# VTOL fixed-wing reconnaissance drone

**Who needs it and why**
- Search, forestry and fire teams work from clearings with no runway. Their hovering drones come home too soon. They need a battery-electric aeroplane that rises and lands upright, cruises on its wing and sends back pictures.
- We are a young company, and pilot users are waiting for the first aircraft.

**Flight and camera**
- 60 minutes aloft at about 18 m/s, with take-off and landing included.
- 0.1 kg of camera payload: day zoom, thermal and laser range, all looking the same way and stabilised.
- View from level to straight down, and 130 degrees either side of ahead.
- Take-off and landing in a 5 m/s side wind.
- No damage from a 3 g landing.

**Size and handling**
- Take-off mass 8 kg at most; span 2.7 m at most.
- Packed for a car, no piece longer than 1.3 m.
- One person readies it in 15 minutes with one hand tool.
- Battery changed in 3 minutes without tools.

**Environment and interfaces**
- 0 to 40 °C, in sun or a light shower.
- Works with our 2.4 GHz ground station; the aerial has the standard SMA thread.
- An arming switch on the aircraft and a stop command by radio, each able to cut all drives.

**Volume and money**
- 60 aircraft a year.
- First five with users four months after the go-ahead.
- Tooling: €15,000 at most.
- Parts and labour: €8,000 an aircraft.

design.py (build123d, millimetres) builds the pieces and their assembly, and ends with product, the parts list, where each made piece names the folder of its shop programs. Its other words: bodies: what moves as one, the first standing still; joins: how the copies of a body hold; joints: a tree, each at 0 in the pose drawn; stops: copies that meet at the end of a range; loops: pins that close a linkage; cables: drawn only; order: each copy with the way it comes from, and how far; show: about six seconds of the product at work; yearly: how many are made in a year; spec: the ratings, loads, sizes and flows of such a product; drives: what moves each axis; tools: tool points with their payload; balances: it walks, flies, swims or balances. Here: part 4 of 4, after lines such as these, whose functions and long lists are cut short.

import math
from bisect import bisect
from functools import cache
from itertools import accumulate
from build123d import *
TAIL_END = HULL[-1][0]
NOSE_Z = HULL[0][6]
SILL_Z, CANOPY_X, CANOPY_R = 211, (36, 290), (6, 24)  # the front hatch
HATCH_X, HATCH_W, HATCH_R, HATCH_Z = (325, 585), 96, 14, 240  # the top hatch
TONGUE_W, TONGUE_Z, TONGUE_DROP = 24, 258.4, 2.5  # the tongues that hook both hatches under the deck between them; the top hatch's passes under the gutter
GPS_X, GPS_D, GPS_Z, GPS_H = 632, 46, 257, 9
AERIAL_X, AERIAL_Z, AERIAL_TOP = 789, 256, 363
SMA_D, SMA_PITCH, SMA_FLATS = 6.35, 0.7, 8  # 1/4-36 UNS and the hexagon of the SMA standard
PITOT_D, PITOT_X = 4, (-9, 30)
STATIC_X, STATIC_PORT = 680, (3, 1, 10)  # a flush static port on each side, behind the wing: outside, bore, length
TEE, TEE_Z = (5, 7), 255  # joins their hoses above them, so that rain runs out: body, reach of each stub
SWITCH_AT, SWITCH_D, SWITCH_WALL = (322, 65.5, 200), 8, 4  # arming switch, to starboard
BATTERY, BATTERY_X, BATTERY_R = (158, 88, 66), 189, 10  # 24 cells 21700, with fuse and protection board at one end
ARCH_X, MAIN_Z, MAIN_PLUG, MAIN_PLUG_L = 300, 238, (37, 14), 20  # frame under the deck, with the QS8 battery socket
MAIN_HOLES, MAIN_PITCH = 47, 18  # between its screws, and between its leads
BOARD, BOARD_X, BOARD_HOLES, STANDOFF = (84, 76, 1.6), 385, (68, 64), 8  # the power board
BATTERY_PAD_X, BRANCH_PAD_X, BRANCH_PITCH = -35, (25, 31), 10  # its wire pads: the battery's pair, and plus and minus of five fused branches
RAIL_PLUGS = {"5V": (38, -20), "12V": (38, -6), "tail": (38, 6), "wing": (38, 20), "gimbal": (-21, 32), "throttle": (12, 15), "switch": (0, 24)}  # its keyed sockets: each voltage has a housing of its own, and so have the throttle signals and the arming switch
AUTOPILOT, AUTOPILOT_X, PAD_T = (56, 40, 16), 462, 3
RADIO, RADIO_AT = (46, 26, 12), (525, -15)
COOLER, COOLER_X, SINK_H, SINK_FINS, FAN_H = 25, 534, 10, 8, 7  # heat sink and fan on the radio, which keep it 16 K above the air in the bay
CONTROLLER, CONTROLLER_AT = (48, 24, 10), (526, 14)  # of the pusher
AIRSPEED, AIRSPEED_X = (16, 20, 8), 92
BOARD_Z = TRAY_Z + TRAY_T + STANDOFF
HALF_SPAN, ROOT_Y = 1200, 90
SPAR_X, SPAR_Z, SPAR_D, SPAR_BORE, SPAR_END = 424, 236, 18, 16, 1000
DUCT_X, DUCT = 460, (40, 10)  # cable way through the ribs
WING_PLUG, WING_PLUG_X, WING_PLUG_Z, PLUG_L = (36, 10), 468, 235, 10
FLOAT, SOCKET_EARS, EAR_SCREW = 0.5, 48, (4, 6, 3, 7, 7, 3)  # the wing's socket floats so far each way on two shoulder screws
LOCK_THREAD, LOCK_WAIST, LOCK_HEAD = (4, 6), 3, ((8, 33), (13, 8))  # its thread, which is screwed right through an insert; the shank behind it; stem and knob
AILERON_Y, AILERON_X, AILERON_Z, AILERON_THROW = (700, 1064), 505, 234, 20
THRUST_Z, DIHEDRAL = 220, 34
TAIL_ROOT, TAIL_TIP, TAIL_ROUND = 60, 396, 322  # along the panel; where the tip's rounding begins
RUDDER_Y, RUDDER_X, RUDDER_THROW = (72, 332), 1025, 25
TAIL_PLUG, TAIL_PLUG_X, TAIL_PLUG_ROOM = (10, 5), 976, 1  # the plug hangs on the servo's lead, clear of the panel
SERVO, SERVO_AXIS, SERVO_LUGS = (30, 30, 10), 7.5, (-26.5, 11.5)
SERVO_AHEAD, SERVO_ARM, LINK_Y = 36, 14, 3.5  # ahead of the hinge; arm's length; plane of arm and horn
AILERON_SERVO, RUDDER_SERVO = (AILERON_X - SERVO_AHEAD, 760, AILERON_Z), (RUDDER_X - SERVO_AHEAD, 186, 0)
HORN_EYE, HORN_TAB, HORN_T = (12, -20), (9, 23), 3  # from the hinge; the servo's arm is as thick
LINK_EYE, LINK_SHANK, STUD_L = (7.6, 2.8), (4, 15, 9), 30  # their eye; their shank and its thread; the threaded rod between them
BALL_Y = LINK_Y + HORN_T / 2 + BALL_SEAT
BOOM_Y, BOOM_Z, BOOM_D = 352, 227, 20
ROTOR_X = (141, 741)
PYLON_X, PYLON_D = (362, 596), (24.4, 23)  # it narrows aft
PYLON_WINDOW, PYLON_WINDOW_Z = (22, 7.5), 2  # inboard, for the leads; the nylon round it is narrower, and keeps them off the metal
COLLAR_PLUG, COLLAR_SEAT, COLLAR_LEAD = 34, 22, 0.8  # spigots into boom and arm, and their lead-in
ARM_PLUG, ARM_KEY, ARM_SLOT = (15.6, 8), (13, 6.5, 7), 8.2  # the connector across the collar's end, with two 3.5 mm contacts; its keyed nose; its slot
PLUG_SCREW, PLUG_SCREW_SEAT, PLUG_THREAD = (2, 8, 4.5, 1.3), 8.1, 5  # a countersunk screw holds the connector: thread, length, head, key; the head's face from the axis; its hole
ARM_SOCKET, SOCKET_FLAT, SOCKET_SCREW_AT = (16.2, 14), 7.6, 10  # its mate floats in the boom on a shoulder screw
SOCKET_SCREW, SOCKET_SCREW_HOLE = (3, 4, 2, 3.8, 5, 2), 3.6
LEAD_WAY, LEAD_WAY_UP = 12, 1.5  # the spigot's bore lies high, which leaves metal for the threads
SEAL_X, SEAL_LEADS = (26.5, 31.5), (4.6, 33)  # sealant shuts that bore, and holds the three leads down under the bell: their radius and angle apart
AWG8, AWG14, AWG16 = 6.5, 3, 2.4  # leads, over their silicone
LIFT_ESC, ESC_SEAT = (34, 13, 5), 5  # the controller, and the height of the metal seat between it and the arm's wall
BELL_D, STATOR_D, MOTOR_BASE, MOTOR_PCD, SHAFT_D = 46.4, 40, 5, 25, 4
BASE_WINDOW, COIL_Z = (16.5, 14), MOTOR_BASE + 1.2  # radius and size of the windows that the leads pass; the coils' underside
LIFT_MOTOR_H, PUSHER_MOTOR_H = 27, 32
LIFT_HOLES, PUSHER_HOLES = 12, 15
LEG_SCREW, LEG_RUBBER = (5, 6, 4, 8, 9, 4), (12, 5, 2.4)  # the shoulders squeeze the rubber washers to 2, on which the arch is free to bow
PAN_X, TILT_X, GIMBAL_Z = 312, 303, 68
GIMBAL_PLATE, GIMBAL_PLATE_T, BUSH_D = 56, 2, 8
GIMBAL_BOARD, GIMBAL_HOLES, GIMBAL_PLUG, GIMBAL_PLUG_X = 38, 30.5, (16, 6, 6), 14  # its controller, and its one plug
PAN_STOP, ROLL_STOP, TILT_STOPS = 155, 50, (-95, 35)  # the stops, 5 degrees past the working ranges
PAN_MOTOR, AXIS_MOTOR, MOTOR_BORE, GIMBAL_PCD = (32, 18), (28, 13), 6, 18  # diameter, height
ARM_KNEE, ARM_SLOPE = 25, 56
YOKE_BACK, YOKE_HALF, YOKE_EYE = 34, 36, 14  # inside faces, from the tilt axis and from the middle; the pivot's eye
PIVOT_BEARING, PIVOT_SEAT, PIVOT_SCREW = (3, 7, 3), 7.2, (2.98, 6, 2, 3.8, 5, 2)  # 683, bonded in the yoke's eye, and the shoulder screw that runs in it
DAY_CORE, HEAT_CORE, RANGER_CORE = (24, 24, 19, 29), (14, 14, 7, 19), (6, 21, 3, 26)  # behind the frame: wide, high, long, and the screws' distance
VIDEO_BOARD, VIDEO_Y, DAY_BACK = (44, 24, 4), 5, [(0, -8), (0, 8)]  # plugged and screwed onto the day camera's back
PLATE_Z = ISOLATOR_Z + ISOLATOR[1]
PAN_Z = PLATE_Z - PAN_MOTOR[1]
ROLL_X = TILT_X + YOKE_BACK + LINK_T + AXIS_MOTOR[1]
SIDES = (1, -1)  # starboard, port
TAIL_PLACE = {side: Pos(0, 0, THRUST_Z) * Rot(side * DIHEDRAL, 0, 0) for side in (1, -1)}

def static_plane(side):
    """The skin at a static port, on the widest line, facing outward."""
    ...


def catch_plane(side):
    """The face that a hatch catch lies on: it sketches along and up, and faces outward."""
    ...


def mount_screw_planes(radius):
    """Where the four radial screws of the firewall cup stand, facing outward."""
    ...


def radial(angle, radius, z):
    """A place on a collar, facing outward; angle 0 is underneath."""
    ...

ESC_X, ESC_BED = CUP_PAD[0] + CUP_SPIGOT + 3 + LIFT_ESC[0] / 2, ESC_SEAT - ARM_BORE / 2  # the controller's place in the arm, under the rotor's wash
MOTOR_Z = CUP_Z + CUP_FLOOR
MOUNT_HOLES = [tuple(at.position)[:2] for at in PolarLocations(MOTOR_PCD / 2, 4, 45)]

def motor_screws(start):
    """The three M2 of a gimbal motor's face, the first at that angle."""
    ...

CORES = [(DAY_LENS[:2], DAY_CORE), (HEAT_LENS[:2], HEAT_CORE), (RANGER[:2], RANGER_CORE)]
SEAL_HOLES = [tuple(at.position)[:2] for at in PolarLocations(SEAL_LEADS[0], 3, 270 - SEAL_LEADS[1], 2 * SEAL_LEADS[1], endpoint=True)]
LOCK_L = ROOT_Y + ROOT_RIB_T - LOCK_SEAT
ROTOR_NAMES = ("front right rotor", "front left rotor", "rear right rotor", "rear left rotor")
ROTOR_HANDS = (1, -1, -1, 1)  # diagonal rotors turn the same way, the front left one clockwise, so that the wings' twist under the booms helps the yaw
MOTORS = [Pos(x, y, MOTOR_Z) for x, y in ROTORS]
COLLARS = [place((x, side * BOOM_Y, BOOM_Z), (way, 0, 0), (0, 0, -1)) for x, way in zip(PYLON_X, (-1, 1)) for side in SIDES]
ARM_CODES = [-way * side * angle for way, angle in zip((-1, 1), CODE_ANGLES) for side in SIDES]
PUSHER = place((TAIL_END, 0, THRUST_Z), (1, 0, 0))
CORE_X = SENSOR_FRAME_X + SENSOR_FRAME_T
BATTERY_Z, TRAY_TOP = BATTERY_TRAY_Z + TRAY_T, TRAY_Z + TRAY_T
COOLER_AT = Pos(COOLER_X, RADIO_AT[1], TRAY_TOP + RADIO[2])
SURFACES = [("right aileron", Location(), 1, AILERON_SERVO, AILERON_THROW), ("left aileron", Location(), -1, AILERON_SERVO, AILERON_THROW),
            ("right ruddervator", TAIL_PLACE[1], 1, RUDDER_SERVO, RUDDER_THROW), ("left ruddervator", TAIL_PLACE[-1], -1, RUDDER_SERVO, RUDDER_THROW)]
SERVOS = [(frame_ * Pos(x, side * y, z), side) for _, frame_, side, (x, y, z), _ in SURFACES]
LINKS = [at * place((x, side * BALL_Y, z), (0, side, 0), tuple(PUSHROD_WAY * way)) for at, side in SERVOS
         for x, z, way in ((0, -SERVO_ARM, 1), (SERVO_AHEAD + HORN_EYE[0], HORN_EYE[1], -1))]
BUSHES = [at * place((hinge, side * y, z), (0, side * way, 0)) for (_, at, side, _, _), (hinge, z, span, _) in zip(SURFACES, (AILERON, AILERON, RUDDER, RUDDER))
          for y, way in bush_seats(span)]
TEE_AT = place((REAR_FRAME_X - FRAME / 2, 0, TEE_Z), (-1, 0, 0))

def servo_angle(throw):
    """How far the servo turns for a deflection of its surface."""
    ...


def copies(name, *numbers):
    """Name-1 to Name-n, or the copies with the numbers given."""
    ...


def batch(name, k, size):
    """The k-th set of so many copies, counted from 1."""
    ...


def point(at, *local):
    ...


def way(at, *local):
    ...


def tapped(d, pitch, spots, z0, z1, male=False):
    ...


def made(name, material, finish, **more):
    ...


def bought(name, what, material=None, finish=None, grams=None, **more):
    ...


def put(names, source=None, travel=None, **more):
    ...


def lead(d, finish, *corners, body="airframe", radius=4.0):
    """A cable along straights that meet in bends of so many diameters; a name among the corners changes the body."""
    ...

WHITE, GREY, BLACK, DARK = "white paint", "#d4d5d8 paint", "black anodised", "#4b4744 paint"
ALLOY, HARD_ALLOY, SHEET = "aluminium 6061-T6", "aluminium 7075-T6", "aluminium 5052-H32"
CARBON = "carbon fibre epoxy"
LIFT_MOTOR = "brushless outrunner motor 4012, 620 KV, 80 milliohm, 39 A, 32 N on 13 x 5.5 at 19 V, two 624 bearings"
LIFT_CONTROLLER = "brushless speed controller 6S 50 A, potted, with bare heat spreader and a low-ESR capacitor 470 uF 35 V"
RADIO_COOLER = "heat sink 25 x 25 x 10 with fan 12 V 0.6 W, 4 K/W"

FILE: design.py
PUSHER_MOTOR = "brushless outrunner motor 4017, 420 KV, 32 A, two 624 bearings"
SERVO_UNIT = "wing servo 30 x 30 x 10, metal gears 320:1, potentiometer, 6.5 V 1 A, 0.6 N m"
BALL_LINK = "ball link M2, ball 4.8, 15 long"
PAN_UNIT = "brushless gimbal motor 2608, hollow shaft, magnetic encoder, 12 V, 0.08 N m"
AXIS_UNIT = "brushless gimbal motor 2204, hollow shaft, magnetic encoder, 12 V, 0.045 N m"
BASE_THREADS = tapped(3, 0.5, [(MOTOR_PCD / 2 * i, MOTOR_PCD / 2 * j) for i, j in ((1, 0), (0, 1), (-1, 0), (0, -1))], 0, MOTOR_BASE)
HANDS = (("Right", 1, 1), ("Left", -1, 2))
TO_TOP, TO_FLOOR, TO_NOSE, TO_TAIL = (0, 0, 1), (0, 0, -1), (-1, 0, 0), (1, 0, 0)

pieces = {}

for entry in [
    *(made(name, "PA12", WHITE) for name in ("Centre section", "Nose section", "Rear section", "Tail section", "Ventral fin", "Fin foot", "Gimbal panel")),
    *(made(f"{hand} {name}", "PA12", WHITE) for hand, _, _ in HANDS
      for name in ("inner wing", "middle wing", "outer wing", "aileron", "wing servo cover", "tail panel", "ruddervator", "tail servo cover")),
    made("Front hatch", "PA12", GREY), made("Top hatch", "PA12", GREY), made("Hatch catch", "PA12", "black plastic"),
    made("Camera case", "PA12", DARK), made("Camera lid", ALLOY, DARK), made("Joiner stop", "PA12", "white plastic"),
    made("Battery tray", "plywood", "plywood"), made("Avionics tray", "plywood", "plywood"), made("Damping pad", "foam", "black foam"),
    made("Power board", "FR4", "green"),
    made("Leg arch", HARD_ALLOY, BLACK), *(made(f"{hand} boom tube", HARD_ALLOY, BLACK) for hand, _, _ in HANDS), made("Arm collar", ALLOY, BLACK), made("Firewall cup", ALLOY, BLACK),
    made("Motor cup", ALLOY, WHITE), made("Front arm", ALLOY, WHITE), made("Rear arm", ALLOY, WHITE), made("Controller seat", ALLOY, "aluminium"), made("Sensor frame", ALLOY, BLACK),
    made("Propeller adapter", ALLOY, "aluminium"), made("Spinner", ALLOY, "aluminium"),
    made("Root rib", ALLOY, BLACK), made("Horn", ALLOY, BLACK), made("Gimbal plate", ALLOY, BLACK),
    made("Gimbal arm", SHEET, DARK), made("Gimbal yoke", SHEET, DARK),
    bought("Spar", "carbon tube 18 x 16 x 910", CARBON, "black", 75), bought("Wing joiner", "ground carbon tube 15.9 x 13 x 560", CARBON, "black", 57),
    bought("Torque tube", "carbon tube 20 x 18.1 x 243, wound at 45 degrees, shear modulus 30 GPa", CARBON, "black", 21.5),
    bought("Rear pin", "carbon tube 8 x 6 x 216", CARBON, "black", 7.4), bought("Fin rod", "carbon tube 6 x 4 x 186.5", CARBON, "black", 4.5),
    bought("Tail spar", "carbon tube 8 x 6 x 246", CARBON, "black", 8.4), bought("Tail pin", "carbon tube 6 x 4 x 112", CARBON, "black", 2.7),
    bought("Aileron hinge rod", "carbon rod 3 x 501", CARBON, "black", 5.5), bought("Ruddervator hinge rod", "carbon rod 3 x 280", CARBON, "black", 3),
    bought("Hinge bush", "wrapped composite bush 3 x 4.5 x 3", "mild steel strip with sintered bronze and PTFE lining", "tin-plated steel", 0.2),
    bought("Link ball", BALL_LINK, "brass", "brass", 0.4), bought("Pushrod", "ROD M2x30"),
    bought("Link eye", BALL_LINK, "PA6-GF30", "black plastic", 0.3, threads=[{"male": False, "d": 2, "pitch": 0.4, "from": [LINK_SHANK[1], 0, 0], "to": [LINK_SHANK[1] - LINK_SHANK[2], 0, 0]}]),
    bought("Lift motor base", LIFT_MOTOR, "aluminium 7075", "grey anodised", 14, threads=BASE_THREADS),
    bought("Lift motor windings", LIFT_MOTOR, "copper on silicon steel", "copper", 59), bought("Lift motor bearing", LIFT_MOTOR, "bearing steel", "steel", 3),
    bought("Lift motor bell", LIFT_MOTOR, "aluminium and steel", "grey anodised", 53, threads=tapped(3, 0.5, [(s * LIFT_HOLES / 2, 0) for s in SIDES], LIFT_MOTOR_H, LIFT_MOTOR_H - 4)),
    bought("Pusher motor base", PUSHER_MOTOR, "aluminium 7075", BLACK, 15, threads=BASE_THREADS),
    bought("Pusher motor windings", PUSHER_MOTOR, "copper on silicon steel", "copper", 85), bought("Pusher motor bearing", PUSHER_MOTOR, "bearing steel", "steel", 3),
    bought("Pusher motor bell", PUSHER_MOTOR, "aluminium and steel", BLACK, 68, threads=tapped(3, 0.5, [(s * PUSHER_HOLES / 2, 0) for s in SIDES], PUSHER_MOTOR_H, PUSHER_MOTOR_H - 4)),
    bought("Anticlockwise rotor", "carbon propeller 13 x 5.5, anticlockwise", CARBON, "#38383a plastic", 15),
    bought("Clockwise rotor", "carbon propeller 13 x 5.5, clockwise", CARBON, "#38383a plastic", 15),
    bought("Pusher propeller", "carbon propeller 14 x 8", CARBON, "#38383a plastic", 26),
    bought("Lift controller", LIFT_CONTROLLER, "aluminium and FR4", "blue plastic", 9), bought("Lift capacitor", LIFT_CONTROLLER, "aluminium", "aluminium", 2.5),
    bought("Lead seal", "polyurethane sealant, 0.5 ml", "polyurethane", "black rubber", 0.6),
    bought("Pusher controller", "brushless speed controller 6S 50 A with heat sink", "aluminium and FR4", "red anodised", 30),
    bought("Servo", SERVO_UNIT, "aluminium", BLACK, 22),
    bought("Servo arm", SERVO_UNIT, "steel and aluminium", BLACK, 2, threads=[{"male": False, "d": 2, "pitch": 0.4, "from": [0, LINK_Y + HORN_T / 2, -SERVO_ARM], "to": [0, LINK_Y - HORN_T / 2, -SERVO_ARM]}]),
    *(bought(f"{axis} stator", unit, "aluminium and copper", "grey anodised", grams, threads=tapped(2, 0.4, motor_screws(180), 0, 3.6))
      for axis, unit, grams in (("Pan", PAN_UNIT, 24), ("Roll", AXIS_UNIT, 14), ("Tilt", AXIS_UNIT, 14))),
    *(bought(f"{axis} rotor", unit, "aluminium and steel", DARK, grams, threads=tapped(2, 0.4, motor_screws(180), high, high - 3.6))
      for axis, unit, grams, high in (("Pan", PAN_UNIT, 18, PAN_MOTOR[1]), ("Roll", AXIS_UNIT, 11, AXIS_MOTOR[1]), ("Tilt", AXIS_UNIT, 11, AXIS_MOTOR[1]))),
    bought("Gimbal controller", "three-axis gimbal controller, 11 to 26 V in, 12 V 2 A to the motors and 12 V 0.5 A to the camera, with encoder inputs", "FR4", "green", 12),
    bought("Gimbal plug", "keyed latching plug, 10 x 3 A", "PA6 and brass", "white plastic", 1),
    bought("Isolator", "hollow gimbal damper ball 12 x 9, 1.2 N/mm", "silicone", "black rubber", 0.6),
    bought("Cable bush", "rubber cable bush 8 x 5 x 2", "rubber EPDM", "black rubber", 0.2),
    bought("Firewall bush", "rubber grommet for a 6 mm hole, 6 x 4, 1.5 mm panel", "rubber", "black rubber", 0.23, flexible=True),
    bought("Leg rubber", "rubber washer 5 x 12 x 2.4", "rubber EPDM", "black rubber", 0.3),
    bought("Day camera", "zoom camera core 4K, 5 V 2 W", "aluminium and glass", "black plastic", 32, threads=tapped(2, 0.4, DAY_BACK, DAY_CORE[2], DAY_CORE[2] - 5)),
    bought("Thermal camera", "thermal camera core 256 x 192, 5 V 0.5 W", "aluminium and germanium", "grey plastic", 7),
    bought("Rangefinder", "laser rangefinder module, 5 V 0.5 W", "aluminium and glass", "black plastic", 6),
    bought("Video board", "video encoder board with inertial sensor, 12 V 2 W", "FR4", "green", 9),
    bought("Day window", "optical window 21 x 1.5", "glass", "clear", 1.3), bought("Thermal window", "germanium window 14 x 1.5", "germanium", "chrome", 1.2),
    bought("Rangefinder window", "infrared filter glass 18 x 4 x 2", "glass", "black plastic", 0.3),
    bought("Battery", "lithium-ion pack 6S4P 21700, 22.2 V 18 Ah 180 A, with fuse 175 A, protection board and thermistor", "cells in heat-shrink", "#24508c plastic", 1900),
    bought("Battery strap", "hook-and-loop strap 20 x 400", "nylon webbing", "black fabric", 5, flexible=True),
    bought("Battery socket", "QS8 panel socket, 110 A, 180 A for a minute", "PA6 and brass", "black plastic", 22),
    bought("Battery plug", "QS8-S anti-spark plug, 110 A, 180 A for a minute", "PA6 and brass", "black plastic", 20),
    bought("Wing socket", "keyed floating socket, 4 x 40 A and 8 signal contacts", "PA6 and brass", "black plastic", 9),
    bought("Wing plug", "keyed plug, 4 x 40 A and 8 signal contacts", "PA6 and brass", "black plastic", 8),
    bought("Arm socket", "round keyed socket, 2 x 40 A contacts of 3.5 mm and 2 signal contacts", "PA6 and brass", "black plastic", 4.5,
           threads=[{"male": False, "d": 2, "pitch": 0.4, "from": [SOCKET_FLAT, 0, -SOCKET_SCREW_AT], "to": [SOCKET_FLAT - SOCKET_SCREW[3] - 1, 0, -SOCKET_SCREW_AT]}]),
    bought("Arm plug", "keyed plug, 2 x 40 A contacts of 3.5 mm and 2 signal contacts, with a threaded bush", "PA6 and brass", "black plastic", 3.5,
           threads=[{"male": False, "d": 2, "pitch": 0.4, "from": [ARM_PLUG[1] / 2, 0, PLUG_L / 2], "to": [ARM_PLUG[1] / 2 - PLUG_THREAD, 0, PLUG_L / 2]}]),
    bought("Tail socket", "keyed socket, 3 x 3 A", "PA6 and brass", "black plastic", 0.8), bought("Tail plug", "keyed plug, 3 x 3 A", "PA6 and brass", "black plastic", 0.8),
    bought("Flight controller", "autopilot with inertial sensors and barometer, 5 V 2.5 W", "ABS and FR4", "orange plastic", 42),
    bought("Radio", "data and video link 2.4 GHz, 12 V 5 W, with a switched output for the stop command", "aluminium and FR4", "grey anodised", 32),
    bought("Radio sink", RADIO_COOLER, "aluminium", BLACK, 7.7), bought("Radio fan", RADIO_COOLER, "PBT", "black plastic", 5),
    bought("Satellite antenna", "satellite receiver with compass, 5 V 0.3 W", "ASA and ceramic", "black plastic", 24),
    bought("Airspeed sensor", "differential pressure sensor, 5 V", "FR4 and PPS", "green", 4), bought("Pitot tube", "pitot tube 4 x 39", "aluminium", "aluminium", 1.2),
    bought("Static port", "brass tube 3 x 1 x 10", "brass", "brass", 0.5), bought("Hose tee", "hose tee for 3 mm hose", "PA6", "white plastic", 0.3),
    bought("Arming switch", "lit push button M8 x 0.75, latching", "PA6", "red plastic", 2, threads=tapped(SWITCH_D, 0.75, [(0, 0)], -12, 0, True)),
    bought("Switch nut", "thin panel nut M8x0.75, hexagon 10, 2 thick", "brass", "brass", 0.6, threads=tapped(SWITCH_D, 0.75, [(0, 0)], 0, 2)),
    bought("Aerial socket", "SMA bulkhead socket", "brass", "gold", 4, threads=tapped(SMA_D, SMA_PITCH, [(0, 0)], 11, 0, True)),
    bought("Aerial nut", "SMA panel nut 1/4-36", "brass", BLACK, 0.4, threads=tapped(SMA_D, SMA_PITCH, [(0, 0)], 0, 2)),
    bought("Aerial", "rod aerial 2.4 GHz, SMA", "TPU and brass", "black plastic", 10, threads=tapped(SMA_D, SMA_PITCH, [(0, 0)], 0, 7)),
    *(bought(name, f"hexagon standoff M3 x 8, male-female, stud {stud}", "aluminium", "aluminium", 0.6,
             threads=tapped(3, 0.5, [(0, 0)], 0, -stud, True) + tapped(3, 0.5, [(0, 0)], STANDOFF, STANDOFF - 6)) for name, stud in (("Board standoff", 7), ("Gimbal standoff", 5))),
    bought("Pivot outer ring", "BEARING 683"), bought("Pivot inner ring", "BEARING 683"), bought("Roll stop pin", "ISO2338 3x18"),
    bought("Code pin", "ISO2338 2x4"), bought("Collar dowel", "ISO2338 2x4"), bought("Standoff nut", "ISO4032 M3"),
    bought("Lock screw", "captive thumb screw M4 x 20 with long knurled head, waisted shank and locking patch", "aluminium on stainless steel", BLACK, 8.5,
           threads=tapped(LOCK_THREAD[0], 0.7, [(0, 0)], LOCK_THREAD[1] - LOCK_L, -LOCK_L, True)),
    *(bought(f"{name} screw", f"shoulder screw {shoulder:.0f} x {long}, M{d}, 12.9", "alloy steel 12.9", "blackened steel", grams, threads=tapped(d, pitch, [(0, 0)], 0, -thread, True))
      for name, (shoulder, long, d, thread, _, _), pitch, grams in (("Leg", LEG_SCREW, 0.7, 3.4), ("Wing socket", EAR_SCREW, 0.5, 1.7), ("Arm socket", SOCKET_SCREW, 0.4, 0.6), ("Pivot", PIVOT_SCREW, 0.4, 0.7))),
    bought("Leg insert", "INSERT M4x8"), bought("Lock insert", "INSERT M4x6"), bought("Wing socket insert", "INSERT M3x6"), bought("Servo insert", "INSERT M2x3"),
    *(bought(f"{name} insert", "INSERT M3x4") for name in ("Tray", "Tail", "Hatch", "Panel")),
    bought("Propeller screw", "ISO4762 M3x30"), bought("Link screw", "ISO4762 M2x8"), bought("Arm plug screw", "ISO10642 M2x8"),
    *(bought(f"{name} screw", "ISO7380 M3x5") for name in ("Cup", "Seat")),
    *(bought(f"{name} screw", "ISO7380 M3x6") for name in ("Board", "Collar", "Tail", "Panel", "Controller")),
    *(bought(f"{name} screw", "ISO7380 M3x8") for name in ("Tray", "Motor", "Rotor", "Firewall", "Pusher", "Hatch")),
    *(bought(f"{name} screw", f"ISO7045 M2x{length}") for name, length in (("Servo", 8), ("Frame", 8), ("Video", 8), ("Core", 6), ("Arm", 6), ("Yoke", 6), ("Pan", 5), ("Camera", 5))),
    bought("Lid screw", "TAPPING 2.2x9.5"), bought("Socket screw", "TAPPING 2.9x9.5"),
]:
    pieces.update(entry)

ROTOR_COPIES = ("Anticlockwise rotor-1", "Clockwise rotor-1", "Clockwise rotor-2", "Anticlockwise rotor-2")
ARM_COPIES = ("Front arm-1", "Front arm-2", "Rear arm-1", "Rear arm-2")
OPTICS = ["Day camera-1", "Thermal camera-1", "Rangefinder-1"]
WINDOWS = ["Day window-1", "Thermal window-1", "Rangefinder window-1"]
bodies = {
    "airframe": ["Centre section-1"],
    "pusher": ["Pusher motor bell-1", "Propeller adapter-1", *copies("Propeller screw", 2), "Pusher propeller-1", "Spinner-1"],
    "gimbal arm": ["Gimbal arm-1", "Pan rotor-1", *copies("Arm screw", 6), "Roll stator-1", "Roll stop pin-1"],
    "gimbal yoke": ["Gimbal yoke-1", "Roll rotor-1", *copies("Yoke screw", 6), "Tilt stator-1", "Pivot outer ring-1"],
    "camera": ["Camera case-1", "Camera lid-1", "Tilt rotor-1", *copies("Camera screw", 3), *copies("Lid screw", 4), "Pivot screw-1", "Pivot inner ring-1", *WINDOWS,
               "Sensor frame-1", *copies("Frame screw", 2), *OPTICS, *copies("Core screw", 6), "Video board-1", *copies("Video screw", 2)],
}
# The gimbal's controller stays 5 degrees short of each stop. The control surfaces have no stops: their servos keep them within their ranges.
joints = [
    {"name": "pusher", "type": "hinge", "on": "airframe", "moves": "pusher", "at": [TAIL_END, 0, THRUST_Z], "axis": [-1, 0, 0]},
    {"name": "pan", "type": "hinge", "on": "airframe", "moves": "gimbal arm", "at": [PAN_X, 0, PAN_Z], "axis": [0, 0, 1], "range": [-PAN_STOP, PAN_STOP]},
    {"name": "roll", "type": "hinge", "on": "gimbal arm", "moves": "gimbal yoke", "at": [ROLL_X, 0, GIMBAL_Z], "axis": [1, 0, 0], "range": [-ROLL_STOP, ROLL_STOP]},
    {"name": "tilt", "type": "hinge", "on": "gimbal yoke", "moves": "camera", "at": [TILT_X, 0, GIMBAL_Z], "axis": [0, 1, 0], "range": list(TILT_STOPS)},
]
stops = [{"joint": joint["name"], "at": end, "between": pair} for joint, pair in
         zip(joints[1:], (["Gimbal arm-1", "Gimbal panel-1"], ["Gimbal yoke-1", "Roll stop pin-1"], ["Camera case-1", "Gimbal yoke-1"])) for end in joint["range"]]
drives = [
    {"joint": "pusher", "by": ["Pusher motor base-1", "Pusher motor bell-1"], "rated": 0.5, "peak": 0.72, "speed": 48000},
    {"joint": "pan", "by": ["Pan stator-1", "Pan rotor-1"], "rated": 0.04, "peak": 0.08, "speed": 120},
    {"joint": "roll", "by": ["Roll stator-1", "Roll rotor-1"], "rated": 0.03, "peak": 0.045, "speed": 120},
    {"joint": "tilt", "by": ["Tilt stator-1", "Tilt rotor-1"], "rated": 0.03, "peak": 0.045, "speed": 120},
]
loops = []
# Epoxy. A spar is bonded to the nylon only at the boom, the rear pin only in its starboard bore, and a hinge rod only in one rib, so that the nylon can grow and shrink along the carbon.
# The lift controllers and the radio's sink have thermal adhesive, the pivot's rings retaining compound; the avionics and the satellite antenna stand on adhesive foam tape
glued = [
    ("Nose section-1", "Centre section-1"), ("Rear section-1", "Centre section-1"), ("Tail section-1", "Rear section-1"),
    ("Fin rod-1", "Tail section-1"), ("Ventral fin-1", "Tail section-1"), ("Fin rod-1", "Ventral fin-1"), ("Fin foot-1", "Ventral fin-1"),
    ("Battery tray-1", "Nose section-1"), ("Pitot tube-1", "Nose section-1"), ("Airspeed sensor-1", "Battery tray-1"),
    ("Damping pad-1", "Avionics tray-1"), ("Flight controller-1", "Damping pad-1"), ("Radio-1", "Avionics tray-1"), ("Pusher controller-1", "Avionics tray-1"),
    ("Radio sink-1", "Radio-1"),
    *((name, "Rear section-1") for name in ("Satellite antenna-1", "Hose tee-1", *copies("Static port", 2))), ("Joiner stop-1", "Wing joiner-1"), ("Rear pin-1", "Centre section-1"),
    *((name, "Camera case-1") for name in WINDOWS), ("Pivot outer ring-1", "Gimbal yoke-1"), ("Pivot inner ring-1", "Pivot screw-1"),
]
# The inserts are melted in, into holes 0.4 under their knurl; the plugs grip by their contacts, and bushes and damper balls are stretched in
pressed = [
    *((name, "Nose section-1") for name in copies("Leg insert", 4)),
    *((name, "Centre section-1") for name in (*copies("Tray insert", 6), *copies("Panel insert", 4), *copies("Wing socket insert", 4), *copies("Lock insert", 2), "Hatch insert-1")),
    ("Battery plug-1", "Battery socket-1"), ("Gimbal plug-1", "Gimbal controller-1"), ("Cable bush-1", "Gimbal plate-1"), ("Roll stop pin-1", "Gimbal arm-1"),
    *((name, "Firewall cup-1") for name in copies("Firewall bush", 3)), *((name, plate) for name in copies("Isolator", 4) for plate in ("Gimbal plate-1", "Gimbal panel-1")),
]
other_joins = []
for k, (name, at, hand) in enumerate(zip(ROTOR_NAMES, MOTORS, ROTOR_HANDS), 1):
    bodies[name] = [f"Lift motor bell-{k}", ROTOR_COPIES[k - 1], *batch("Rotor screw", k, 2)]
    joints.append({"name": name, "type": "hinge", "on": "airframe", "moves": name, "at": point(at, 0, 0, 0), "axis": [0, 0, hand]})
    drives.append({"joint": name, "by": [f"Lift motor base-{k}", f"Lift motor bell-{k}"], "rated": 0.4, "peak": 0.59, "speed": 57600})
    glued += [(f"Lift controller-{k}", f"Controller seat-{k}"), (f"Arm collar-{k}", ARM_COPIES[k - 1]), (f"Lead seal-{k}", f"Motor cup-{k}"),
              *((f"{name}-{k}", f"Arm collar-{k}") for name in ("Code pin", "Collar dowel"))]
    pressed.append((f"Arm plug-{k}", f"Arm socket-{k}"))
for k, ((name, _, _, _, throw), (at, side)) in enumerate(zip(SURFACES, SERVOS), 1):
    axis = way(at, 0, 1, 0)
    surface, rod = f"{name.capitalize()}-1", f"{name.split()[1].capitalize()} hinge rod-{2 - k % 2}"
    inner, outer = zip(batch("Link ball", k, 2), batch("Link screw", k, 2))
    bodies.update({name: [surface, rod, f"Horn-{k}", *outer], f"{name} servo arm": [f"Servo arm-{k}", *inner], f"{name} pushrod": [f"Pushrod-{k}", *batch("Link eye", k, 2)]})
    joints += [
        {"name": name, "type": "hinge", "on": "airframe", "moves": name, "at": point(at, SERVO_AHEAD, 0, 0), "axis": axis, "range": [-throw, throw]},
        {"name": f"{name} servo", "type": "hinge", "on": "airframe", "moves": f"{name} servo arm", "at": point(at, 0, 0, 0), "axis": axis, "range": [servo_angle(-throw), servo_angle(throw)]},
        {"name": f"{name} link", "type": "hinge", "on": f"{name} servo arm", "moves": f"{name} pushrod", "at": point(at, 0, side * BALL_Y, -SERVO_ARM), "axis": axis},
    ]
    loops.append({"between": [f"{name} pushrod", name], "at": point(at, SERVO_AHEAD + HORN_EYE[0], side * BALL_Y, HORN_EYE[1]), "axis": axis})
    drives.append({"joint": f"{name} servo", "by": [f"Servo-{k}", f"Servo arm-{k}"], "rated": 0.3, "peak": 0.6, "speed": 400})
    glued += [(f"Horn-{k}", surface), (rod, surface), (f"Pushrod-{k}", f"Link eye-{2 * k - 1}")]
for hand, side, k in HANDS:
    inner, middle, outer, tail = (f"{hand} {name}-1" for name in ("inner wing", "middle wing", "outer wing", "tail panel"))
    glued += [(middle, inner), (outer, middle), (f"{hand} boom tube-1", inner), (f"Torque tube-{k}", inner), (f"Wing plug-{k}", f"Root rib-{k}"),
              *((f"Spar-{k}", name) for name in (inner, f"{hand} boom tube-1", f"Torque tube-{k}", f"Root rib-{k}")),
              *zip(batch("Hinge bush", k, 3), (middle, outer, outer)), *((name, tail) for name in (f"Tail spar-{k}", f"Tail pin-{k}", *batch("Hinge bush", k + 2, 3))),
              (f"Tail socket-{k}", "Tail section-1"), (f"Hatch catch-{k}", "Nose section-1")]
    pressed += [*((name, middle) for name in batch("Servo insert", k, 2)), *((name, tail) for name in batch("Servo insert", k + 2, 2)), (f"Tail insert-{k}", "Tail section-1"),
                (f"Wing plug-{k}", f"Wing socket-{k}"), (f"Tail plug-{k}", f"Tail socket-{k}")]
    other_joins += [[f"Hatch catch-{k}", "Front hatch-1", "snap"],
                    [f"Battery strap-{k}", "Battery-1", "tie"], [f"Battery strap-{k}", "Battery tray-1", "tie"]]  # closed by hook and loop


def bush_steps(k):
    return [put(name, way(at, 0, 0, -1), 6) for name, at in zip(batch("Hinge bush", k, 3), BUSHES[3 * k - 3 :])]


def servo_steps(k, cover, below):
    """The pushrod is bonded into the servo's ball link; half turns of the other link set the surface to neutral."""
    near, far = zip(batch("Link ball", k, 2), batch("Link eye", k, 2))
    screws, out, along = batch("Link screw", k, 2), way(LINKS[2 * k - 2], 0, 0, 1), way(LINKS[2 * k - 2], 1, 0, 0)
    return [put(batch("Servo insert", k, 2), below, 20), put(f"Horn-{k}", below, 15),
            {"group": f"servo {k}", "steps": [put([f"Servo-{k}", f"Servo arm-{k}"]), put(list(near), out, 5), put(screws[0], out, 10), put(f"Pushrod-{k}", along, 8), put(list(far), along, 8)]},
            put(f"@servo {k}", below, 30), put(screws[1], out, 10), put(cover, below, 30), put(batch("Servo screw", k, 2), below, 15)]


def spar_group(side, k):
    """Bonded in a jig; it then goes into the wing from the root, up to a shim that leaves the nylon its gap."""
    return {"group": f"spar {k}", "steps": [
        put(f"Spar-{k}"), put(f"Torque tube-{k}", (0, -side, 0), 255), put(f"Root rib-{k}", (0, -side, 0), 10), put(f"Wing plug-{k}", (0, -side, 0), 15)]}


def wing_group(hand, side, k):
    out, root = (0, side, 0), (0, -side, 0)
    return {"group": f"{hand} wing", "steps": [
        put(f"{hand} inner wing-1"), put(f"{hand} boom tube-1", TO_NOSE, 240), spar_group(side, k), put(f"@spar {k}", root, 920),
        put(f"Arm socket-{k}", TO_NOSE, 55), put(f"Arm socket-{k + 2}", TO_TAIL, 55), put(copies("Arm socket screw", k, k + 2), TO_FLOOR, 12),
        put(f"{hand} middle wing-1", out, 550), put(f"{hand} outer wing-1", out, 250),
        *bush_steps(k), put(f"{hand} aileron-1", TO_TAIL, 80), put(f"Aileron hinge rod-{k}", out, 520), *servo_steps(k, f"{hand} wing servo cover-1", TO_FLOOR)]}


def tail_group(hand, side, k):
    at = TAIL_PLACE[side]
    root = way(at, 0, -side, 0)
    return {"group": f"{hand} tail", "steps": [
        put(f"{hand} tail panel-1"), *bush_steps(k + 2), put(f"{hand} ruddervator-1", TO_TAIL, 60), put(f"Ruddervator hinge rod-{k}", root, 290),
        put([f"Tail spar-{k}", f"Tail pin-{k}"], root, 210), *servo_steps(k + 2, f"{hand} tail servo cover-1", way(at, 0, 0, -1))]}


def arm_steps(k):
    """Motor, controller and the four supply and signal tails are soldered on the bench, and go into the arm as one, tails first.
    The plug is soldered to the tails 15 mm out of its slot; the collar's hollow takes that slack."""
    to_wing, to_rotor = (TO_TAIL, TO_NOSE) if k < 3 else (TO_NOSE, TO_TAIL)
    return [
        {"group": f"cup {k}", "steps": [
            put(f"Motor cup-{k}"), put([f"Lift motor base-{k}", f"Lift motor windings-{k}", *batch("Lift motor bearing", k, 2), f"Lift motor bell-{k}"], TO_TOP, 30),
            put(batch("Motor screw", k, 4), TO_FLOOR, 12), put(f"Lead seal-{k}", in_place="poured")]},
        {"group": f"controller {k}", "steps": [put(f"Controller seat-{k}"), put([f"Lift controller-{k}", f"Lift capacitor-{k}"], TO_TOP, 10)]},
        {"group": f"arm {k}", "steps": [
            put(ARM_COPIES[k - 1]), put(f"Arm collar-{k}", to_wing, 30), put(f"Collar dowel-{k}", TO_FLOOR, 6),
            put(f"Code pin-{k}", way(COLLARS[k - 1] * radial(ARM_CODES[k - 1], 0, 0), 0, 0, 1), 6),
            put([f"@controller {k}", f"@cup {k}"], to_rotor, 80), put([*batch("Cup screw", k, 2), f"Seat screw-{k}"], TO_FLOOR, 8),
            put(f"Arm plug-{k}", to_wing, 15), put(f"Arm plug screw-{k}", TO_FLOOR, 10)]},
        put(f"@arm {k}", to_rotor, 50)]


# Every machine screw gets threadlocker, each controller's seat and cup's spigot thermal paste, and each harness is drawn in and soldered before its plug is fixed
# One screw frees an arm's plug; once that is unsoldered, three more free cup, motor and controller. Four screws and one plug free the gimbal, which is built and balanced on the bench.
# The lock screws stay in the fuselage when the wings come off, so nothing lies loose under the top hatch.
order = [
    put("Centre section-1"), put([*copies("Tray insert", 6), "Hatch insert-1"], TO_TOP, 125), put(copies("Panel insert", 4), TO_FLOOR, 10), put("Arming switch-1", (0, 1, 0), 20),
    put("Switch nut-1", path=[[0, -20, 0], [-90, 0, 0]]),
    *(put(names, (0, side, 0), 22) for _, side, k in HANDS for names in ([*batch("Wing socket insert", k, 2), f"Lock insert-{k}"], f"Wing socket-{k}", batch("Wing socket screw", k, 2))),
    put("Battery socket-1", TO_NOSE, 65), put(copies("Socket screw", 2), TO_NOSE, 55),
    {"group": "nose", "steps": [
        put("Nose section-1"), put(copies("Leg insert", 4), TO_FLOOR, 10), put("Pitot tube-1", TO_NOSE, 35),
        *(put(f"Hatch catch-{k}", way(catch_plane(side).location, 0, 0, 1), 10) for _, side, k in HANDS),
        put("Battery tray-1", TO_TOP, 70), put("Airspeed sensor-1", TO_TOP, 70)]},
    put("@nose", TO_NOSE, 30),
    {"group": "rear", "steps": [
        put("Rear section-1"), put("Aerial socket-1", path=[[0, 0, -30], [70, 0, 0]]), put("Aerial nut-1", TO_TOP, 12), put("Satellite antenna-1", TO_TOP, 12),
        *(put(f"Static port-{k}", way(static_plane(side).location, 0, 0, 1), 12) for _, side, k in HANDS), put("Hose tee-1", path=[[-10, 0, -30], [-120, 0, 0]])]},
    put("@rear", TO_TAIL, 20),
    {"group": "tail", "steps": [
        put("Tail section-1"), *(put(f"Tail socket-{k}", way(TAIL_PLACE[side], 0, side, 0), 15) for _, side, k in HANDS),
        *(put(f"Tail insert-{k}", way(TAIL_PLACE[side], 0, 0, -1), 10) for _, side, k in HANDS),
        put("Fin rod-1", TO_FLOOR, 25), put("Ventral fin-1", TO_FLOOR, 190), put("Fin foot-1", TO_FLOOR, 8)]},
    put("@tail", TO_TAIL, 20),
    put(copies("Leg rubber", 4), TO_FLOOR, 10), put("Leg arch-1", TO_FLOOR, 20), put(copies("Leg screw", 4), TO_FLOOR, 20),
    {"group": "sensors", "steps": [
        put("Sensor frame-1"), put(OPTICS, TO_TAIL, 15), put(copies("Core screw", 6), TO_TAIL, 25), put("Video board-1", TO_TAIL, 10), put(copies("Video screw", 2), TO_TAIL, 10),
        put("Camera lid-1", (0, 1, 0), 10), put(copies("Frame screw", 2), (0, 1, 0), 10)]},
    {"group": "camera", "steps": [
        put("Camera case-1"), put(["Tilt stator-1", "Tilt rotor-1"], (0, -1, 0), 15), put(copies("Camera screw", 3), (0, 1, 0), 60), put(WINDOWS, TO_NOSE, 10),
        put("@sensors", (0, 1, 0), 60), put(copies("Lid screw", 4), (0, 1, 0), 10)]},
    {"group": "yoke", "steps": [
        put("Gimbal yoke-1"), put(["Roll stator-1", "Roll rotor-1"], TO_TAIL, 10), put(batch("Yoke screw", 1, 3), TO_NOSE, 10)]},
    {"group": "pan arm", "steps": [put("Gimbal arm-1"), put("Roll stop pin-1", TO_NOSE, 10)]},
    {"group": "gimbal", "steps": [
        put("Gimbal plate-1"), put(copies("Gimbal standoff", 4), TO_TOP, 10), put(copies("Standoff nut", 4), TO_FLOOR, 10),
        put(["Pan stator-1", "Pan rotor-1"], TO_FLOOR, 10), put([*copies("Pan screw", 3), "Cable bush-1"], TO_TOP, 10), put(copies("Isolator", 4), TO_FLOOR, 10),
        put("Gimbal controller-1", TO_TOP, 10), put(copies("Controller screw", 4), TO_TOP, 10), put("Gimbal panel-1", TO_FLOOR, 20),
        put("@pan arm", TO_FLOOR, 20), put(batch("Arm screw", 1, 3), TO_FLOOR, 10), put("@yoke", TO_NOSE, 35), put(batch("Arm screw", 2, 3), TO_TAIL, 10),
        put("@camera", TO_NOSE, 60), put(batch("Yoke screw", 2, 3), (0, -1, 0), 10), put(["Pivot outer ring-1", "Pivot inner ring-1"], (0, 1, 0), 8), put("Pivot screw-1", (0, 1, 0), 12),
        put("Gimbal plug-1", TO_TOP, 10)]},
    put("@gimbal", TO_FLOOR, 45), put(copies("Panel screw", 4), TO_FLOOR, 10),
    {"group": "avionics", "steps": [
        put("Avionics tray-1"), put(["Damping pad-1", "Radio-1", "Pusher controller-1"], TO_TOP, 10), put(["Flight controller-1", "Radio sink-1", "Radio fan-1"], TO_TOP, 10)]},
    put("@avionics", TO_TOP, 125), put([*copies("Tray screw", 2), *copies("Board standoff", 4)], TO_TOP, 125),
    put("Power board-1", TO_TOP, 115), put(copies("Board screw", 4), TO_TOP, 115),
    {"group": "pusher", "steps": [
        put("Firewall cup-1"), put(copies("Firewall bush", 3), TO_NOSE, 20), put(["Pusher motor base-1", "Pusher motor windings-1", *copies("Pusher motor bearing", 2), "Pusher motor bell-1"], TO_TAIL, 10),
        put(copies("Pusher screw", 4), TO_NOSE, 20)]},
    put("@pusher", TO_TAIL, 20), *(put(f"Firewall screw-{k}", list(plane.z_dir), 14) for k, plane in enumerate(mount_screw_planes(0), 1)),
    *(step for hand, side, k in HANDS for step in (
        tail_group(hand, side, k), put(f"Tail plug-{k}", way(TAIL_PLACE[side], 0, side, 0), 10),
        put(f"@{hand} tail", way(TAIL_PLACE[side], 0, side, 0), 55), put(f"Tail screw-{k}", way(TAIL_PLACE[side], 0, 0, -1), 10))),
    {"group": "joiner", "steps": [put("Wing joiner-1"), put("Joiner stop-1", (0, 1, 0), 240)]}, put("@joiner", (0, 1, 0), 420), put("Rear pin-1", (0, 1, 0), 230),
    *(step for hand, side, k in HANDS for step in (wing_group(hand, side, k), put(f"@{hand} wing", (0, side, 0), 320))),
    *(put(f"Lock screw-{k}", path=[[0, -side * 56, 0], [0, 0, 45]]) for _, side, k in HANDS),
    *(step for k in range(1, 5) for step in arm_steps(k)), put(copies("Collar screw", 4), TO_FLOOR, 10),
    put("Battery-1", TO_TOP, 110), put(copies("Battery strap", 2), in_place="tied"), put("Battery plug-1", path=[[-25, 0, 0], [0, 0, 40]]), put("Aerial-1", TO_TOP, 12),
    put("Top hatch-1", path=[[9, 0, 0.8], [0, 0, 30]], turn={"at": [HATCH_X[0], 0, TONGUE_Z + 4], "axis": [0, -1, 0], "angle": 5}), put("Hatch screw-1", TO_TOP, 15),
    put("Front hatch-1", path=[[-9, 0, 0.6], [0, 0, 60]], turn={"at": [CANOPY_X[1], 0, TONGUE_Z + 4], "axis": [0, 1, 0], "angle": 5}),
    put(list(ROTOR_COPIES), TO_TOP, 10), put(copies("Rotor screw", 8), TO_TOP, 12),
    put("Propeller adapter-1", TO_TAIL, 10), put("Pusher propeller-1", TO_TAIL, 20), put("Spinner-1", TO_TAIL, 10), put(copies("Propeller screw", 2), TO_TAIL, 35),
]

# Supply rails, all made on the power board from the battery (22.2 V, 18 Ah, 180 A, fuse 175 A), which the QS8 anti-spark plug isolates:
#   22.2 V: 53 A in hover, 85 A in transition, 180 A for seconds with all five motors at their peak and the pack run down to 19 V; 8 AWG from the socket.
#     Twelve shunts measure it, each with its own Kelvin pick-up, averaged into a zero-drift amplifier: 16.7 mV an ampere
#     Five branches, each a 14 AWG pair behind a 40 A fuse of its own: four lift controllers (39 A each at most) and the pusher controller (32 A)
#   22.2 V, 1.4 A: the gimbal's plug; its controller makes the 12 V for the three motors, their encoders and the camera
#   5 V, 2 A: throttle gate with the arming switch, and flight controller, which feeds satellite receiver and airspeed sensor
#   6.5 V, 2 A: the two aileron servos (1 A each at stall), each by its own pair from the board to the wing's socket
#   6.5 V, 2 A: the two ruddervator servos, likewise. The two rails meet nowhere: the flight controller gives the servos their signals alone
#   12 V, 2 A: the radio (0.4 A), and through it its fan (0.05 A)
# The gimbal's feed and each of the four regulators have a 2 A fuse, so that a fault in one branch leaves the others and the controls alive.
# Each lift motor has its controller (50 A) and that one's capacitor in its arm; its three short phase leads are 16 AWG.
# The throttle signal comes with a ground core of its own, through the wing's plug and the arm's. The power board is varnished, and the lift controllers are potted.
# The pusher's three phase leads are 14 AWG. The four lift rotors give 128 N at most, 1.8 times the weight with wires and paint,
# and 106 to 122 N, 1.5 to 1.7 times, at the landing's 3.4 V a cell. The flight controller scales the throttle by the voltage, so that they stay under 9600 rpm.
# Each servo has a three-core lead from the wing or tail plug. The motors brake electrically and have no encoders.
# The pan motor has a lead of its own. One micro-coaxial bundle runs through the gimbal's three hollow shafts to the video board,
# and branches to the roll and tilt motors and their encoders. Video and pointing commands pass between the gimbal's plug and the radio.
# The airspeed sensor has two hoses, one from the pitot tube and one from the static ports.
# The five throttle signals pass a gate on the power board. It is open only while the arming switch is latched in and the radio's stop output hasn't set the gate's own latch,
# which letting the switch out clears; the flight controller has no hold on either. Each wing's two throttle signals share the sleeve of its 6.5 V pair.
# A sleeved harness is drawn as one cable; the small plugs on the leads of motors, servos and boards, and the slack for unplugging, are left out
RED, EARTH, SLEEVE, SIGNAL = "red rubber", "black rubber", "dark grey rubber", "orange rubber"
PHASES = (RED, "yellow rubber", EARTH)
BOARD_TOP, PORT_Z = BOARD_Z + BOARD[2], TRAY_TOP + PAD_T + AUTOPILOT[2] - 3
PORT_X, PORT_Y = [AUTOPILOT_X + 11 * k - 16.5 for k in range(4)], 12  # the flight controller's sockets
GIMBAL_UNDER = PLATE_Z + GIMBAL_PLATE_T + STANDOFF
GIMBAL_TOP = GIMBAL_UNDER + 1.6 + GIMBAL_PLUG[2] + PLUG_L
SOCKET_Y, ESC_Z, WINDOW_Z, BORE_Z = ROOT_Y - PLUG_L, BOOM_Z + ESC_BED + LIFT_ESC[2] / 2, BOOM_Z + PYLON_WINDOW_Z, BOOM_Z - 2.3
# An arm's four cores, side by side from the wing's plug: size, colour, lane in the wing and in the boom, place in the collar and beside the capacitor
ARM_CORES = [(1.3, "brown rubber", 8.6, -3.9, (-0.7, -2.2), (-0.7, -3)), (AWG14, RED, 6.3, -1.6, (-1.6, 0.6), (-4.6, -2.2)),
             (AWG14, EARTH, 3.1, 1.6, (1.6, 0.6), (4.6, -2.2)), (1.3, SIGNAL, 0.7, 3.9, (0.7, -2.2), (0.7, -3))]
VIDEO_X, SERVO_DUCT_X = TILT_X + CORE_X + DAY_CORE[2], DUCT_X + 13


def from_board(x, y, top):
    return (BOARD_X + x, y, BOARD_TOP), (BOARD_X + x, y, top)


def from_port(k, side, top, shift=0.0):
    return (PORT_X[k] + shift, side * PORT_Y, PORT_Z), (PORT_X[k] + shift, side * PORT_Y, top)


cables = [
    lead(3, SIGNAL, *from_board(*RAIL_PLUGS["5V"], 186), *from_port(0, -1, 186)[::-1], radius=3.3),
    *(lead(1, colour, (COOLER_X - 17, RADIO_AT[1] - dy, TRAY_TOP + RADIO[2]), *(point(COOLER_AT, x, -dy, SINK_H + FAN_H / 2) for x in (-17, -COOLER / 2)))
      for colour, dy in ((RED, 7), (EARTH, 8.2))),
    *(lead(1.6, colour, *from_board(RAIL_PLUGS["gimbal"][0] + dx, RAIL_PLUGS["gimbal"][1], 184), *((PAN_X + GIMBAL_PLUG_X, 4.5 - dx, z) for z in (184, GIMBAL_TOP)))
      for colour, dx in ((RED, 2), (EARTH, -2))),
    *(lead(1.6, colour, *from_board(RAIL_PLUGS["12V"][0], RAIL_PLUGS["12V"][1] + dy, 174), (490, dy - 6, 174), *((RADIO_AT[0] - 18, RADIO_AT[1] + 8 + dy, z) for z in (174, TRAY_TOP + RADIO[2])))
      for colour, dy in ((RED, 1.25), (EARTH, -1.25), (SIGNAL, 3.4))),  # the third core brings the radio's stop to the gate
    lead(2.5, SLEEVE, *((PAN_X + GIMBAL_PLUG_X, -4, z) for z in (GIMBAL_TOP, 186)), (PAN_X + 28, -43, 186), (470, -44, 168), (RADIO_AT[0], -44, 155), (RADIO_AT[0], RADIO_AT[1] - RADIO[1] / 2, 155)),
    lead(2, SIGNAL, *from_port(2, -1, 182), (PORT_X[3], -22, 182), (RADIO_AT[0] - 12, RADIO_AT[1], 182), (RADIO_AT[0] - 12, RADIO_AT[1], TRAY_TOP + RADIO[2])),
    lead(2.5, EARTH, (RADIO_AT[0] + RADIO[0] / 2, RADIO_AT[1], 155), (585, RADIO_AT[1], 155), (740, -16, 222), (AERIAL_X, 0, 222), (AERIAL_X, 0, AERIAL_Z - 11)),
    lead(3, SLEEVE, *from_port(3, -1, 214, -2), (GPS_X, 0, 222), (GPS_X, 0, GPS_Z)),
    lead(3, "clear", (PITOT_X[1], 0, NOSE_Z), (45, 0, NOSE_Z), (72, 0, BATTERY_Z + 4), (AIRSPEED_X - AIRSPEED[0] / 2, 0, BATTERY_Z + 4)),

    lead(3, "clear", point(TEE_AT, 0, 0, TEE[0] / 2 + TEE[1]), (690, 0, TEE_Z), (660, -20, 236), (590, -46, 196), (500, -49, 188), (232, -49, 184), (116, -47.2, 182),
         (AIRSPEED_X + 2, -40, 186), (AIRSPEED_X, -4, 186), (AIRSPEED_X, -4, BATTERY_Z + AIRSPEED[2])),
    *(lead(3, "clear", *(point(TEE_AT, 0, side * y, TEE[0] / 2) for y in (TEE[1], 26)), *(point(static_plane(side).location, 0, 0, -z) for z in (28, STATIC_PORT[2]))) for side in SIDES),
    lead(2, SIGNAL, (AIRSPEED_X, 4, BATTERY_Z + AIRSPEED[2]), (AIRSPEED_X, 4, 182), (AIRSPEED_X + 4, 42, 182), (116, 47.2, 182), (232, 49, 184), (PORT_X[2] - 2, 46, 180), *from_port(2, 1, 180, -2)[::-1]),
    lead(2, SIGNAL, (SWITCH_AT[0], SWITCH_AT[1] - 12, SWITCH_AT[2]), (SWITCH_AT[0], 42, SWITCH_AT[2]), (BOARD_X + RAIL_PLUGS["switch"][0], 42, 194), *from_board(*RAIL_PLUGS["switch"], 194)[::-1]),
    lead(2, SIGNAL, *from_port(0, 1, 176), *from_board(*RAIL_PLUGS["throttle"], 176)[::-1]),
    lead(1.6, SIGNAL, *from_board(*RAIL_PLUGS["wing"], 174), (CONTROLLER_AT[0] - 22, CONTROLLER_AT[1], 174), (CONTROLLER_AT[0] - 22, CONTROLLER_AT[1], TRAY_TOP + CONTROLLER[2])),
    *(lead(AWG14, colour, *((x, CONTROLLER_AT[1] + dy, 154) for x in (CONTROLLER_AT[0] + CONTROLLER[0] / 2, 590)), (760, 8 + dy, 196), (1010, 8 + dy, 203),
           point(PUSHER, *hole, -26), point(PUSHER, *hole, COIL_Z)) for colour, dy, hole in zip(PHASES, (-3.2, 0, 3.2), MOUNT_HOLES[1:])),
    lead(1.5, EARTH, (PAN_X, 0, GIMBAL_UNDER - 2), (PAN_X, 0, PLATE_Z - 2), "gimbal arm", (PAN_X, 0, PAN_Z - 4.3), (PAN_X + ARM_KNEE + 0.5, 0, PAN_Z - 4.3), (ROLL_X - 1.2, 0, 99.5),
         (ROLL_X - 1.2, 0, 91), (ROLL_X + 1.5, 0, 83), (ROLL_X + 1.5, 0, GIMBAL_Z), "gimbal yoke", (TILT_X + YOKE_BACK + 1.5, 0, GIMBAL_Z), (TILT_X + YOKE_BACK + 1.5, -15, GIMBAL_Z),
         (TILT_X + YOKE_BACK + 4.3, -24, GIMBAL_Z), (TILT_X + YOKE_BACK + 4.3, -YOKE_HALF - 4.3, GIMBAL_Z), (TILT_X, -YOKE_HALF - 4.3, GIMBAL_Z),
         "camera", (TILT_X, -12, GIMBAL_Z), (VIDEO_X, -12, GIMBAL_Z), radius=3.3),
    lead(1.2, EARTH, (PAN_X, -17, GIMBAL_UNDER), (PAN_X, -21.5, PLATE_Z + 3.5), (PAN_X, -21.5, PLATE_Z - 2), (PAN_X, -PAN_MOTOR[0] / 2, PLATE_Z - 2), radius=3.3),
    lead(1.2, EARTH, (ROLL_X - 1.2, 0, 96), (ROLL_X - 2.2, 0, GIMBAL_Z + AXIS_MOTOR[0] / 2), body="gimbal arm"),
    lead(1.2, EARTH, (TILT_X + YOKE_BACK + 1.5, -13, GIMBAL_Z), (TILT_X + YOKE_BACK - 1.3, -24, GIMBAL_Z), (TILT_X + YOKE_BACK - 1.3, 1.3 - YOKE_HALF, GIMBAL_Z),
         (TILT_X + AXIS_MOTOR[0] / 2, 1.3 - YOKE_HALF, GIMBAL_Z), body="gimbal yoke", radius=3.3),
    *(lead(1.2, SIGNAL, (TILT_X + CORE_X + core[2], y, GIMBAL_Z + z - 3), (VIDEO_X, y, GIMBAL_Z + z - 3), body="camera") for (y, z), core in CORES[1:]),
]
for side, colour, pad_x in zip(SIDES, (RED, EARTH), BRANCH_PAD_X):  # plus lies to starboard
    y, top = side * MAIN_PITCH / 2, 194 + 2 * side
    cables += [
        lead(AWG8, colour, (236, y, BATTERY_Z + BATTERY[2]), (250, y, MAIN_Z), (ARCH_X - 2 - MAIN_PLUG_L, y, MAIN_Z)),
        lead(AWG8, colour, (ARCH_X - 2 + MAIN_PLUG_L, y, MAIN_Z), *from_board(BATTERY_PAD_X, y, MAIN_Z)[::-1]),
        lead(AWG14, colour, *from_board(pad_x, 0, top), (480, 3 * side, top), *((CONTROLLER_AT[0] - 22, CONTROLLER_AT[1] + 8 * side, z) for z in (top, TRAY_TOP + CONTROLLER[2]))),
    ]
for side in SIDES:
    s = lambda *corners: [(x, side * y, z) for x, y, z in corners]
    tail = lambda x, y: point(TAIL_PLACE[side], x, side * y, 0)
    servo_x, lead_x = AILERON_SERVO[0] - 12, RUDDER_SERVO[0] - 13
    cables += [
        lead(1.6, SIGNAL, *from_port(1, side, 190), *s((SERVO_DUCT_X + 4, 16, 214), (SERVO_DUCT_X + 4, 40, WING_PLUG_Z), (SERVO_DUCT_X + 4, SOCKET_Y, WING_PLUG_Z))),
        lead(2, SLEEVE, *from_board(RAIL_PLUGS["wing"][0], RAIL_PLUGS["wing"][1] + 2.5 * side, 184), (SERVO_DUCT_X + 9, 4 + 22 * side, 196 + 2 * side),
             *s((SERVO_DUCT_X + 9, 44, WING_PLUG_Z), (SERVO_DUCT_X + 9, SOCKET_Y, WING_PLUG_Z))),
        lead(1.6, SIGNAL, *from_port(3, side, 204, -2 * side), *s((700, 22, 210), (900, 12, 236), (938, 5, 238)), tail(TAIL_PLUG_X + 1.5, 12), tail(TAIL_PLUG_X + 1.5, TAIL_ROOT - PLUG_L)),
        lead(2, SLEEVE, *from_board(RAIL_PLUGS["tail"][0], RAIL_PLUGS["tail"][1] + 2.5 * side, 214), *s((500, 4, 209), (700, 22, 212.2), (900, 12, 238.2), (938, 5, 240.2)),
             tail(TAIL_PLUG_X - 1.5, 14.5), tail(TAIL_PLUG_X - 1.5, TAIL_ROOT - PLUG_L)),
    ]
    for colour, dx in ((EARTH, -1.4), (RED, 0), (SIGNAL, 1.4)):  # the three cores of each servo's own lead
        x = SERVO_DUCT_X + dx
        cables += [
            lead(1.3, colour, tail(TAIL_PLUG_X + dx, TAIL_ROOT + PLUG_L), tail(lead_x + dx, RUDDER_SERVO[1] - SERVO[1])),
            lead(1.3, colour, *s((x, ROOT_Y + PLUG_L, WING_PLUG_Z), (x, 304, SPAR_Z), (x, 334, SPAR_Z + 6), (x, 368, SPAR_Z + 6), (x, 400, SPAR_Z),
                                 (servo_x + dx, 690, SPAR_Z), (servo_x + dx, AILERON_SERVO[1] - SERVO[1], AILERON_Z))),
        ]
    for x, end, way_, branch in zip(ROTOR_X, PYLON_X, (-1, 1), (2, 1)):
        joint, reach = end - way_ * COLLAR_PLUG, abs(x - end)
        for d, colour, duct, dy, in_collar, at_controller in ARM_CORES:
            duct, y = DUCT_X + way_ * duct, BOOM_Y + dy
            if d == AWG14:
                pad_x, top = BRANCH_PAD_X[colour == EARTH], 194 + 8 * branch - 4 * (colour == EARTH)
                cables.append(lead(d, colour, *from_board(pad_x, side * branch * BRANCH_PITCH, top), *s((duct, 34, top + 4), (duct, 56, WING_PLUG_Z), (duct, SOCKET_Y, WING_PLUG_Z))))
            cables += [
                lead(d, colour, *s((duct, ROOT_Y + PLUG_L, WING_PLUG_Z), (duct, 304, SPAR_Z - 1), (duct, 328, WINDOW_Z), (duct, y, WINDOW_Z), (DUCT_X + 18.5 * way_, y, WINDOW_Z),
                                   (DUCT_X + 30 * way_, y, BORE_Z), (joint - way_ * ARM_SOCKET[1], y, BORE_Z)), radius=3.3 if d == AWG14 else 6),
                lead(d, colour, *s(*((x - way_ * r, BOOM_Y + u, BOOM_Z + v) for r, (u, v) in
                                     ((reach + COLLAR_PLUG - PLUG_L, in_collar), (reach - 8, in_collar), (reach - 32, at_controller), (ESC_X + LIFT_ESC[0] / 2, at_controller))))),
            ]
        for colour, (dy, dz) in zip(PHASES, SEAL_HOLES):
            z = BOOM_Z + LEAD_WAY_UP + dz
            run = [(ESC_X - LIFT_ESC[0] / 2, ESC_Z), (SEAL_X[1] + 3, z), (STATOR_D / 2, z), (14, MOTOR_Z + COIL_Z)]  # from the motor's axis
            cables.append(lead(AWG16, colour, *s(*((x - way_ * r, BOOM_Y + dy, high) for r, high in run)), radius=3.3))


def controls(roll, pitch, yaw=0.0):
    """Servo angles for a stick position, each from -1 to 1; pitch and yaw share the V-tail's throw."""
    throws = (roll * AILERON_THROW, -roll * AILERON_THROW, (pitch + yaw) * RUDDER_THROW, (pitch - yaw) * RUDDER_THROW)
    return {f"{surface[0]} servo": servo_angle(throw) for surface, throw in zip(SURFACES, throws)}


product = {
    "name": "VTOL fixed-wing reconnaissance drone",
    "yearly": 60,
    "balances": True,  # it flies; at rest it stands on its two legs and the fin
    "pieces": pieces,
    "bodies": bodies,
    "joins": [*([a, b, "glue"] for a, b in glued), *([a, b, "press"] for a, b in pressed), *other_joins],
    "joints": joints,
    "stops": stops,
    "loops": loops,
    "drives": drives,
    "tools": [{"on": "Camera case-1", "at": [TILT_X, 0, GIMBAL_Z], "payload_kg": 0.1}],
    "cables": cables,
    "order": order,
    "show": [
        {"move": controls(1, 1), "seconds": 0.5},
        {"move": controls(-1, -1), "seconds": 0.7},
        {"move": {**controls(0, 0), **dict.fromkeys(ROTOR_NAMES, 1440)}, "seconds": 1.4, "steady": True},
        {"move": {**dict.fromkeys(ROTOR_NAMES, 2520), "pusher": 1080, "tilt": -45, "pan": -80}, "seconds": 1.2, "steady": True},
        {"move": {**controls(0.6, -0.3, 0.6), "pusher": 2520, "tilt": -85, "pan": 80, "roll": 25}, "seconds": 1.5, "steady": True},
        {"move": {**controls(0, 0), "pusher": 3600, "tilt": 0, "pan": 0, "roll": 0}, "seconds": 1, "steady": True},
    ],
    "spec": {
        "grams": 6000,
        "volts": 22.2,
        "size": [None, 2 * HALF_SPAN, None],
        "loads": [
            {"on": "Motor cup-1", "newtons": 32, "way": [0, 0, 1]},  # a lift rotor's full thrust
            {"on": "Firewall cup-1", "newtons": 30, "way": [-1, 0, 0]},  # the pusher's
            {"on": "Centre section-1", "newtons": 135, "way": [0, 0, -1]},  # what a landing at 3 g adds to its weight
        ],
    },
}
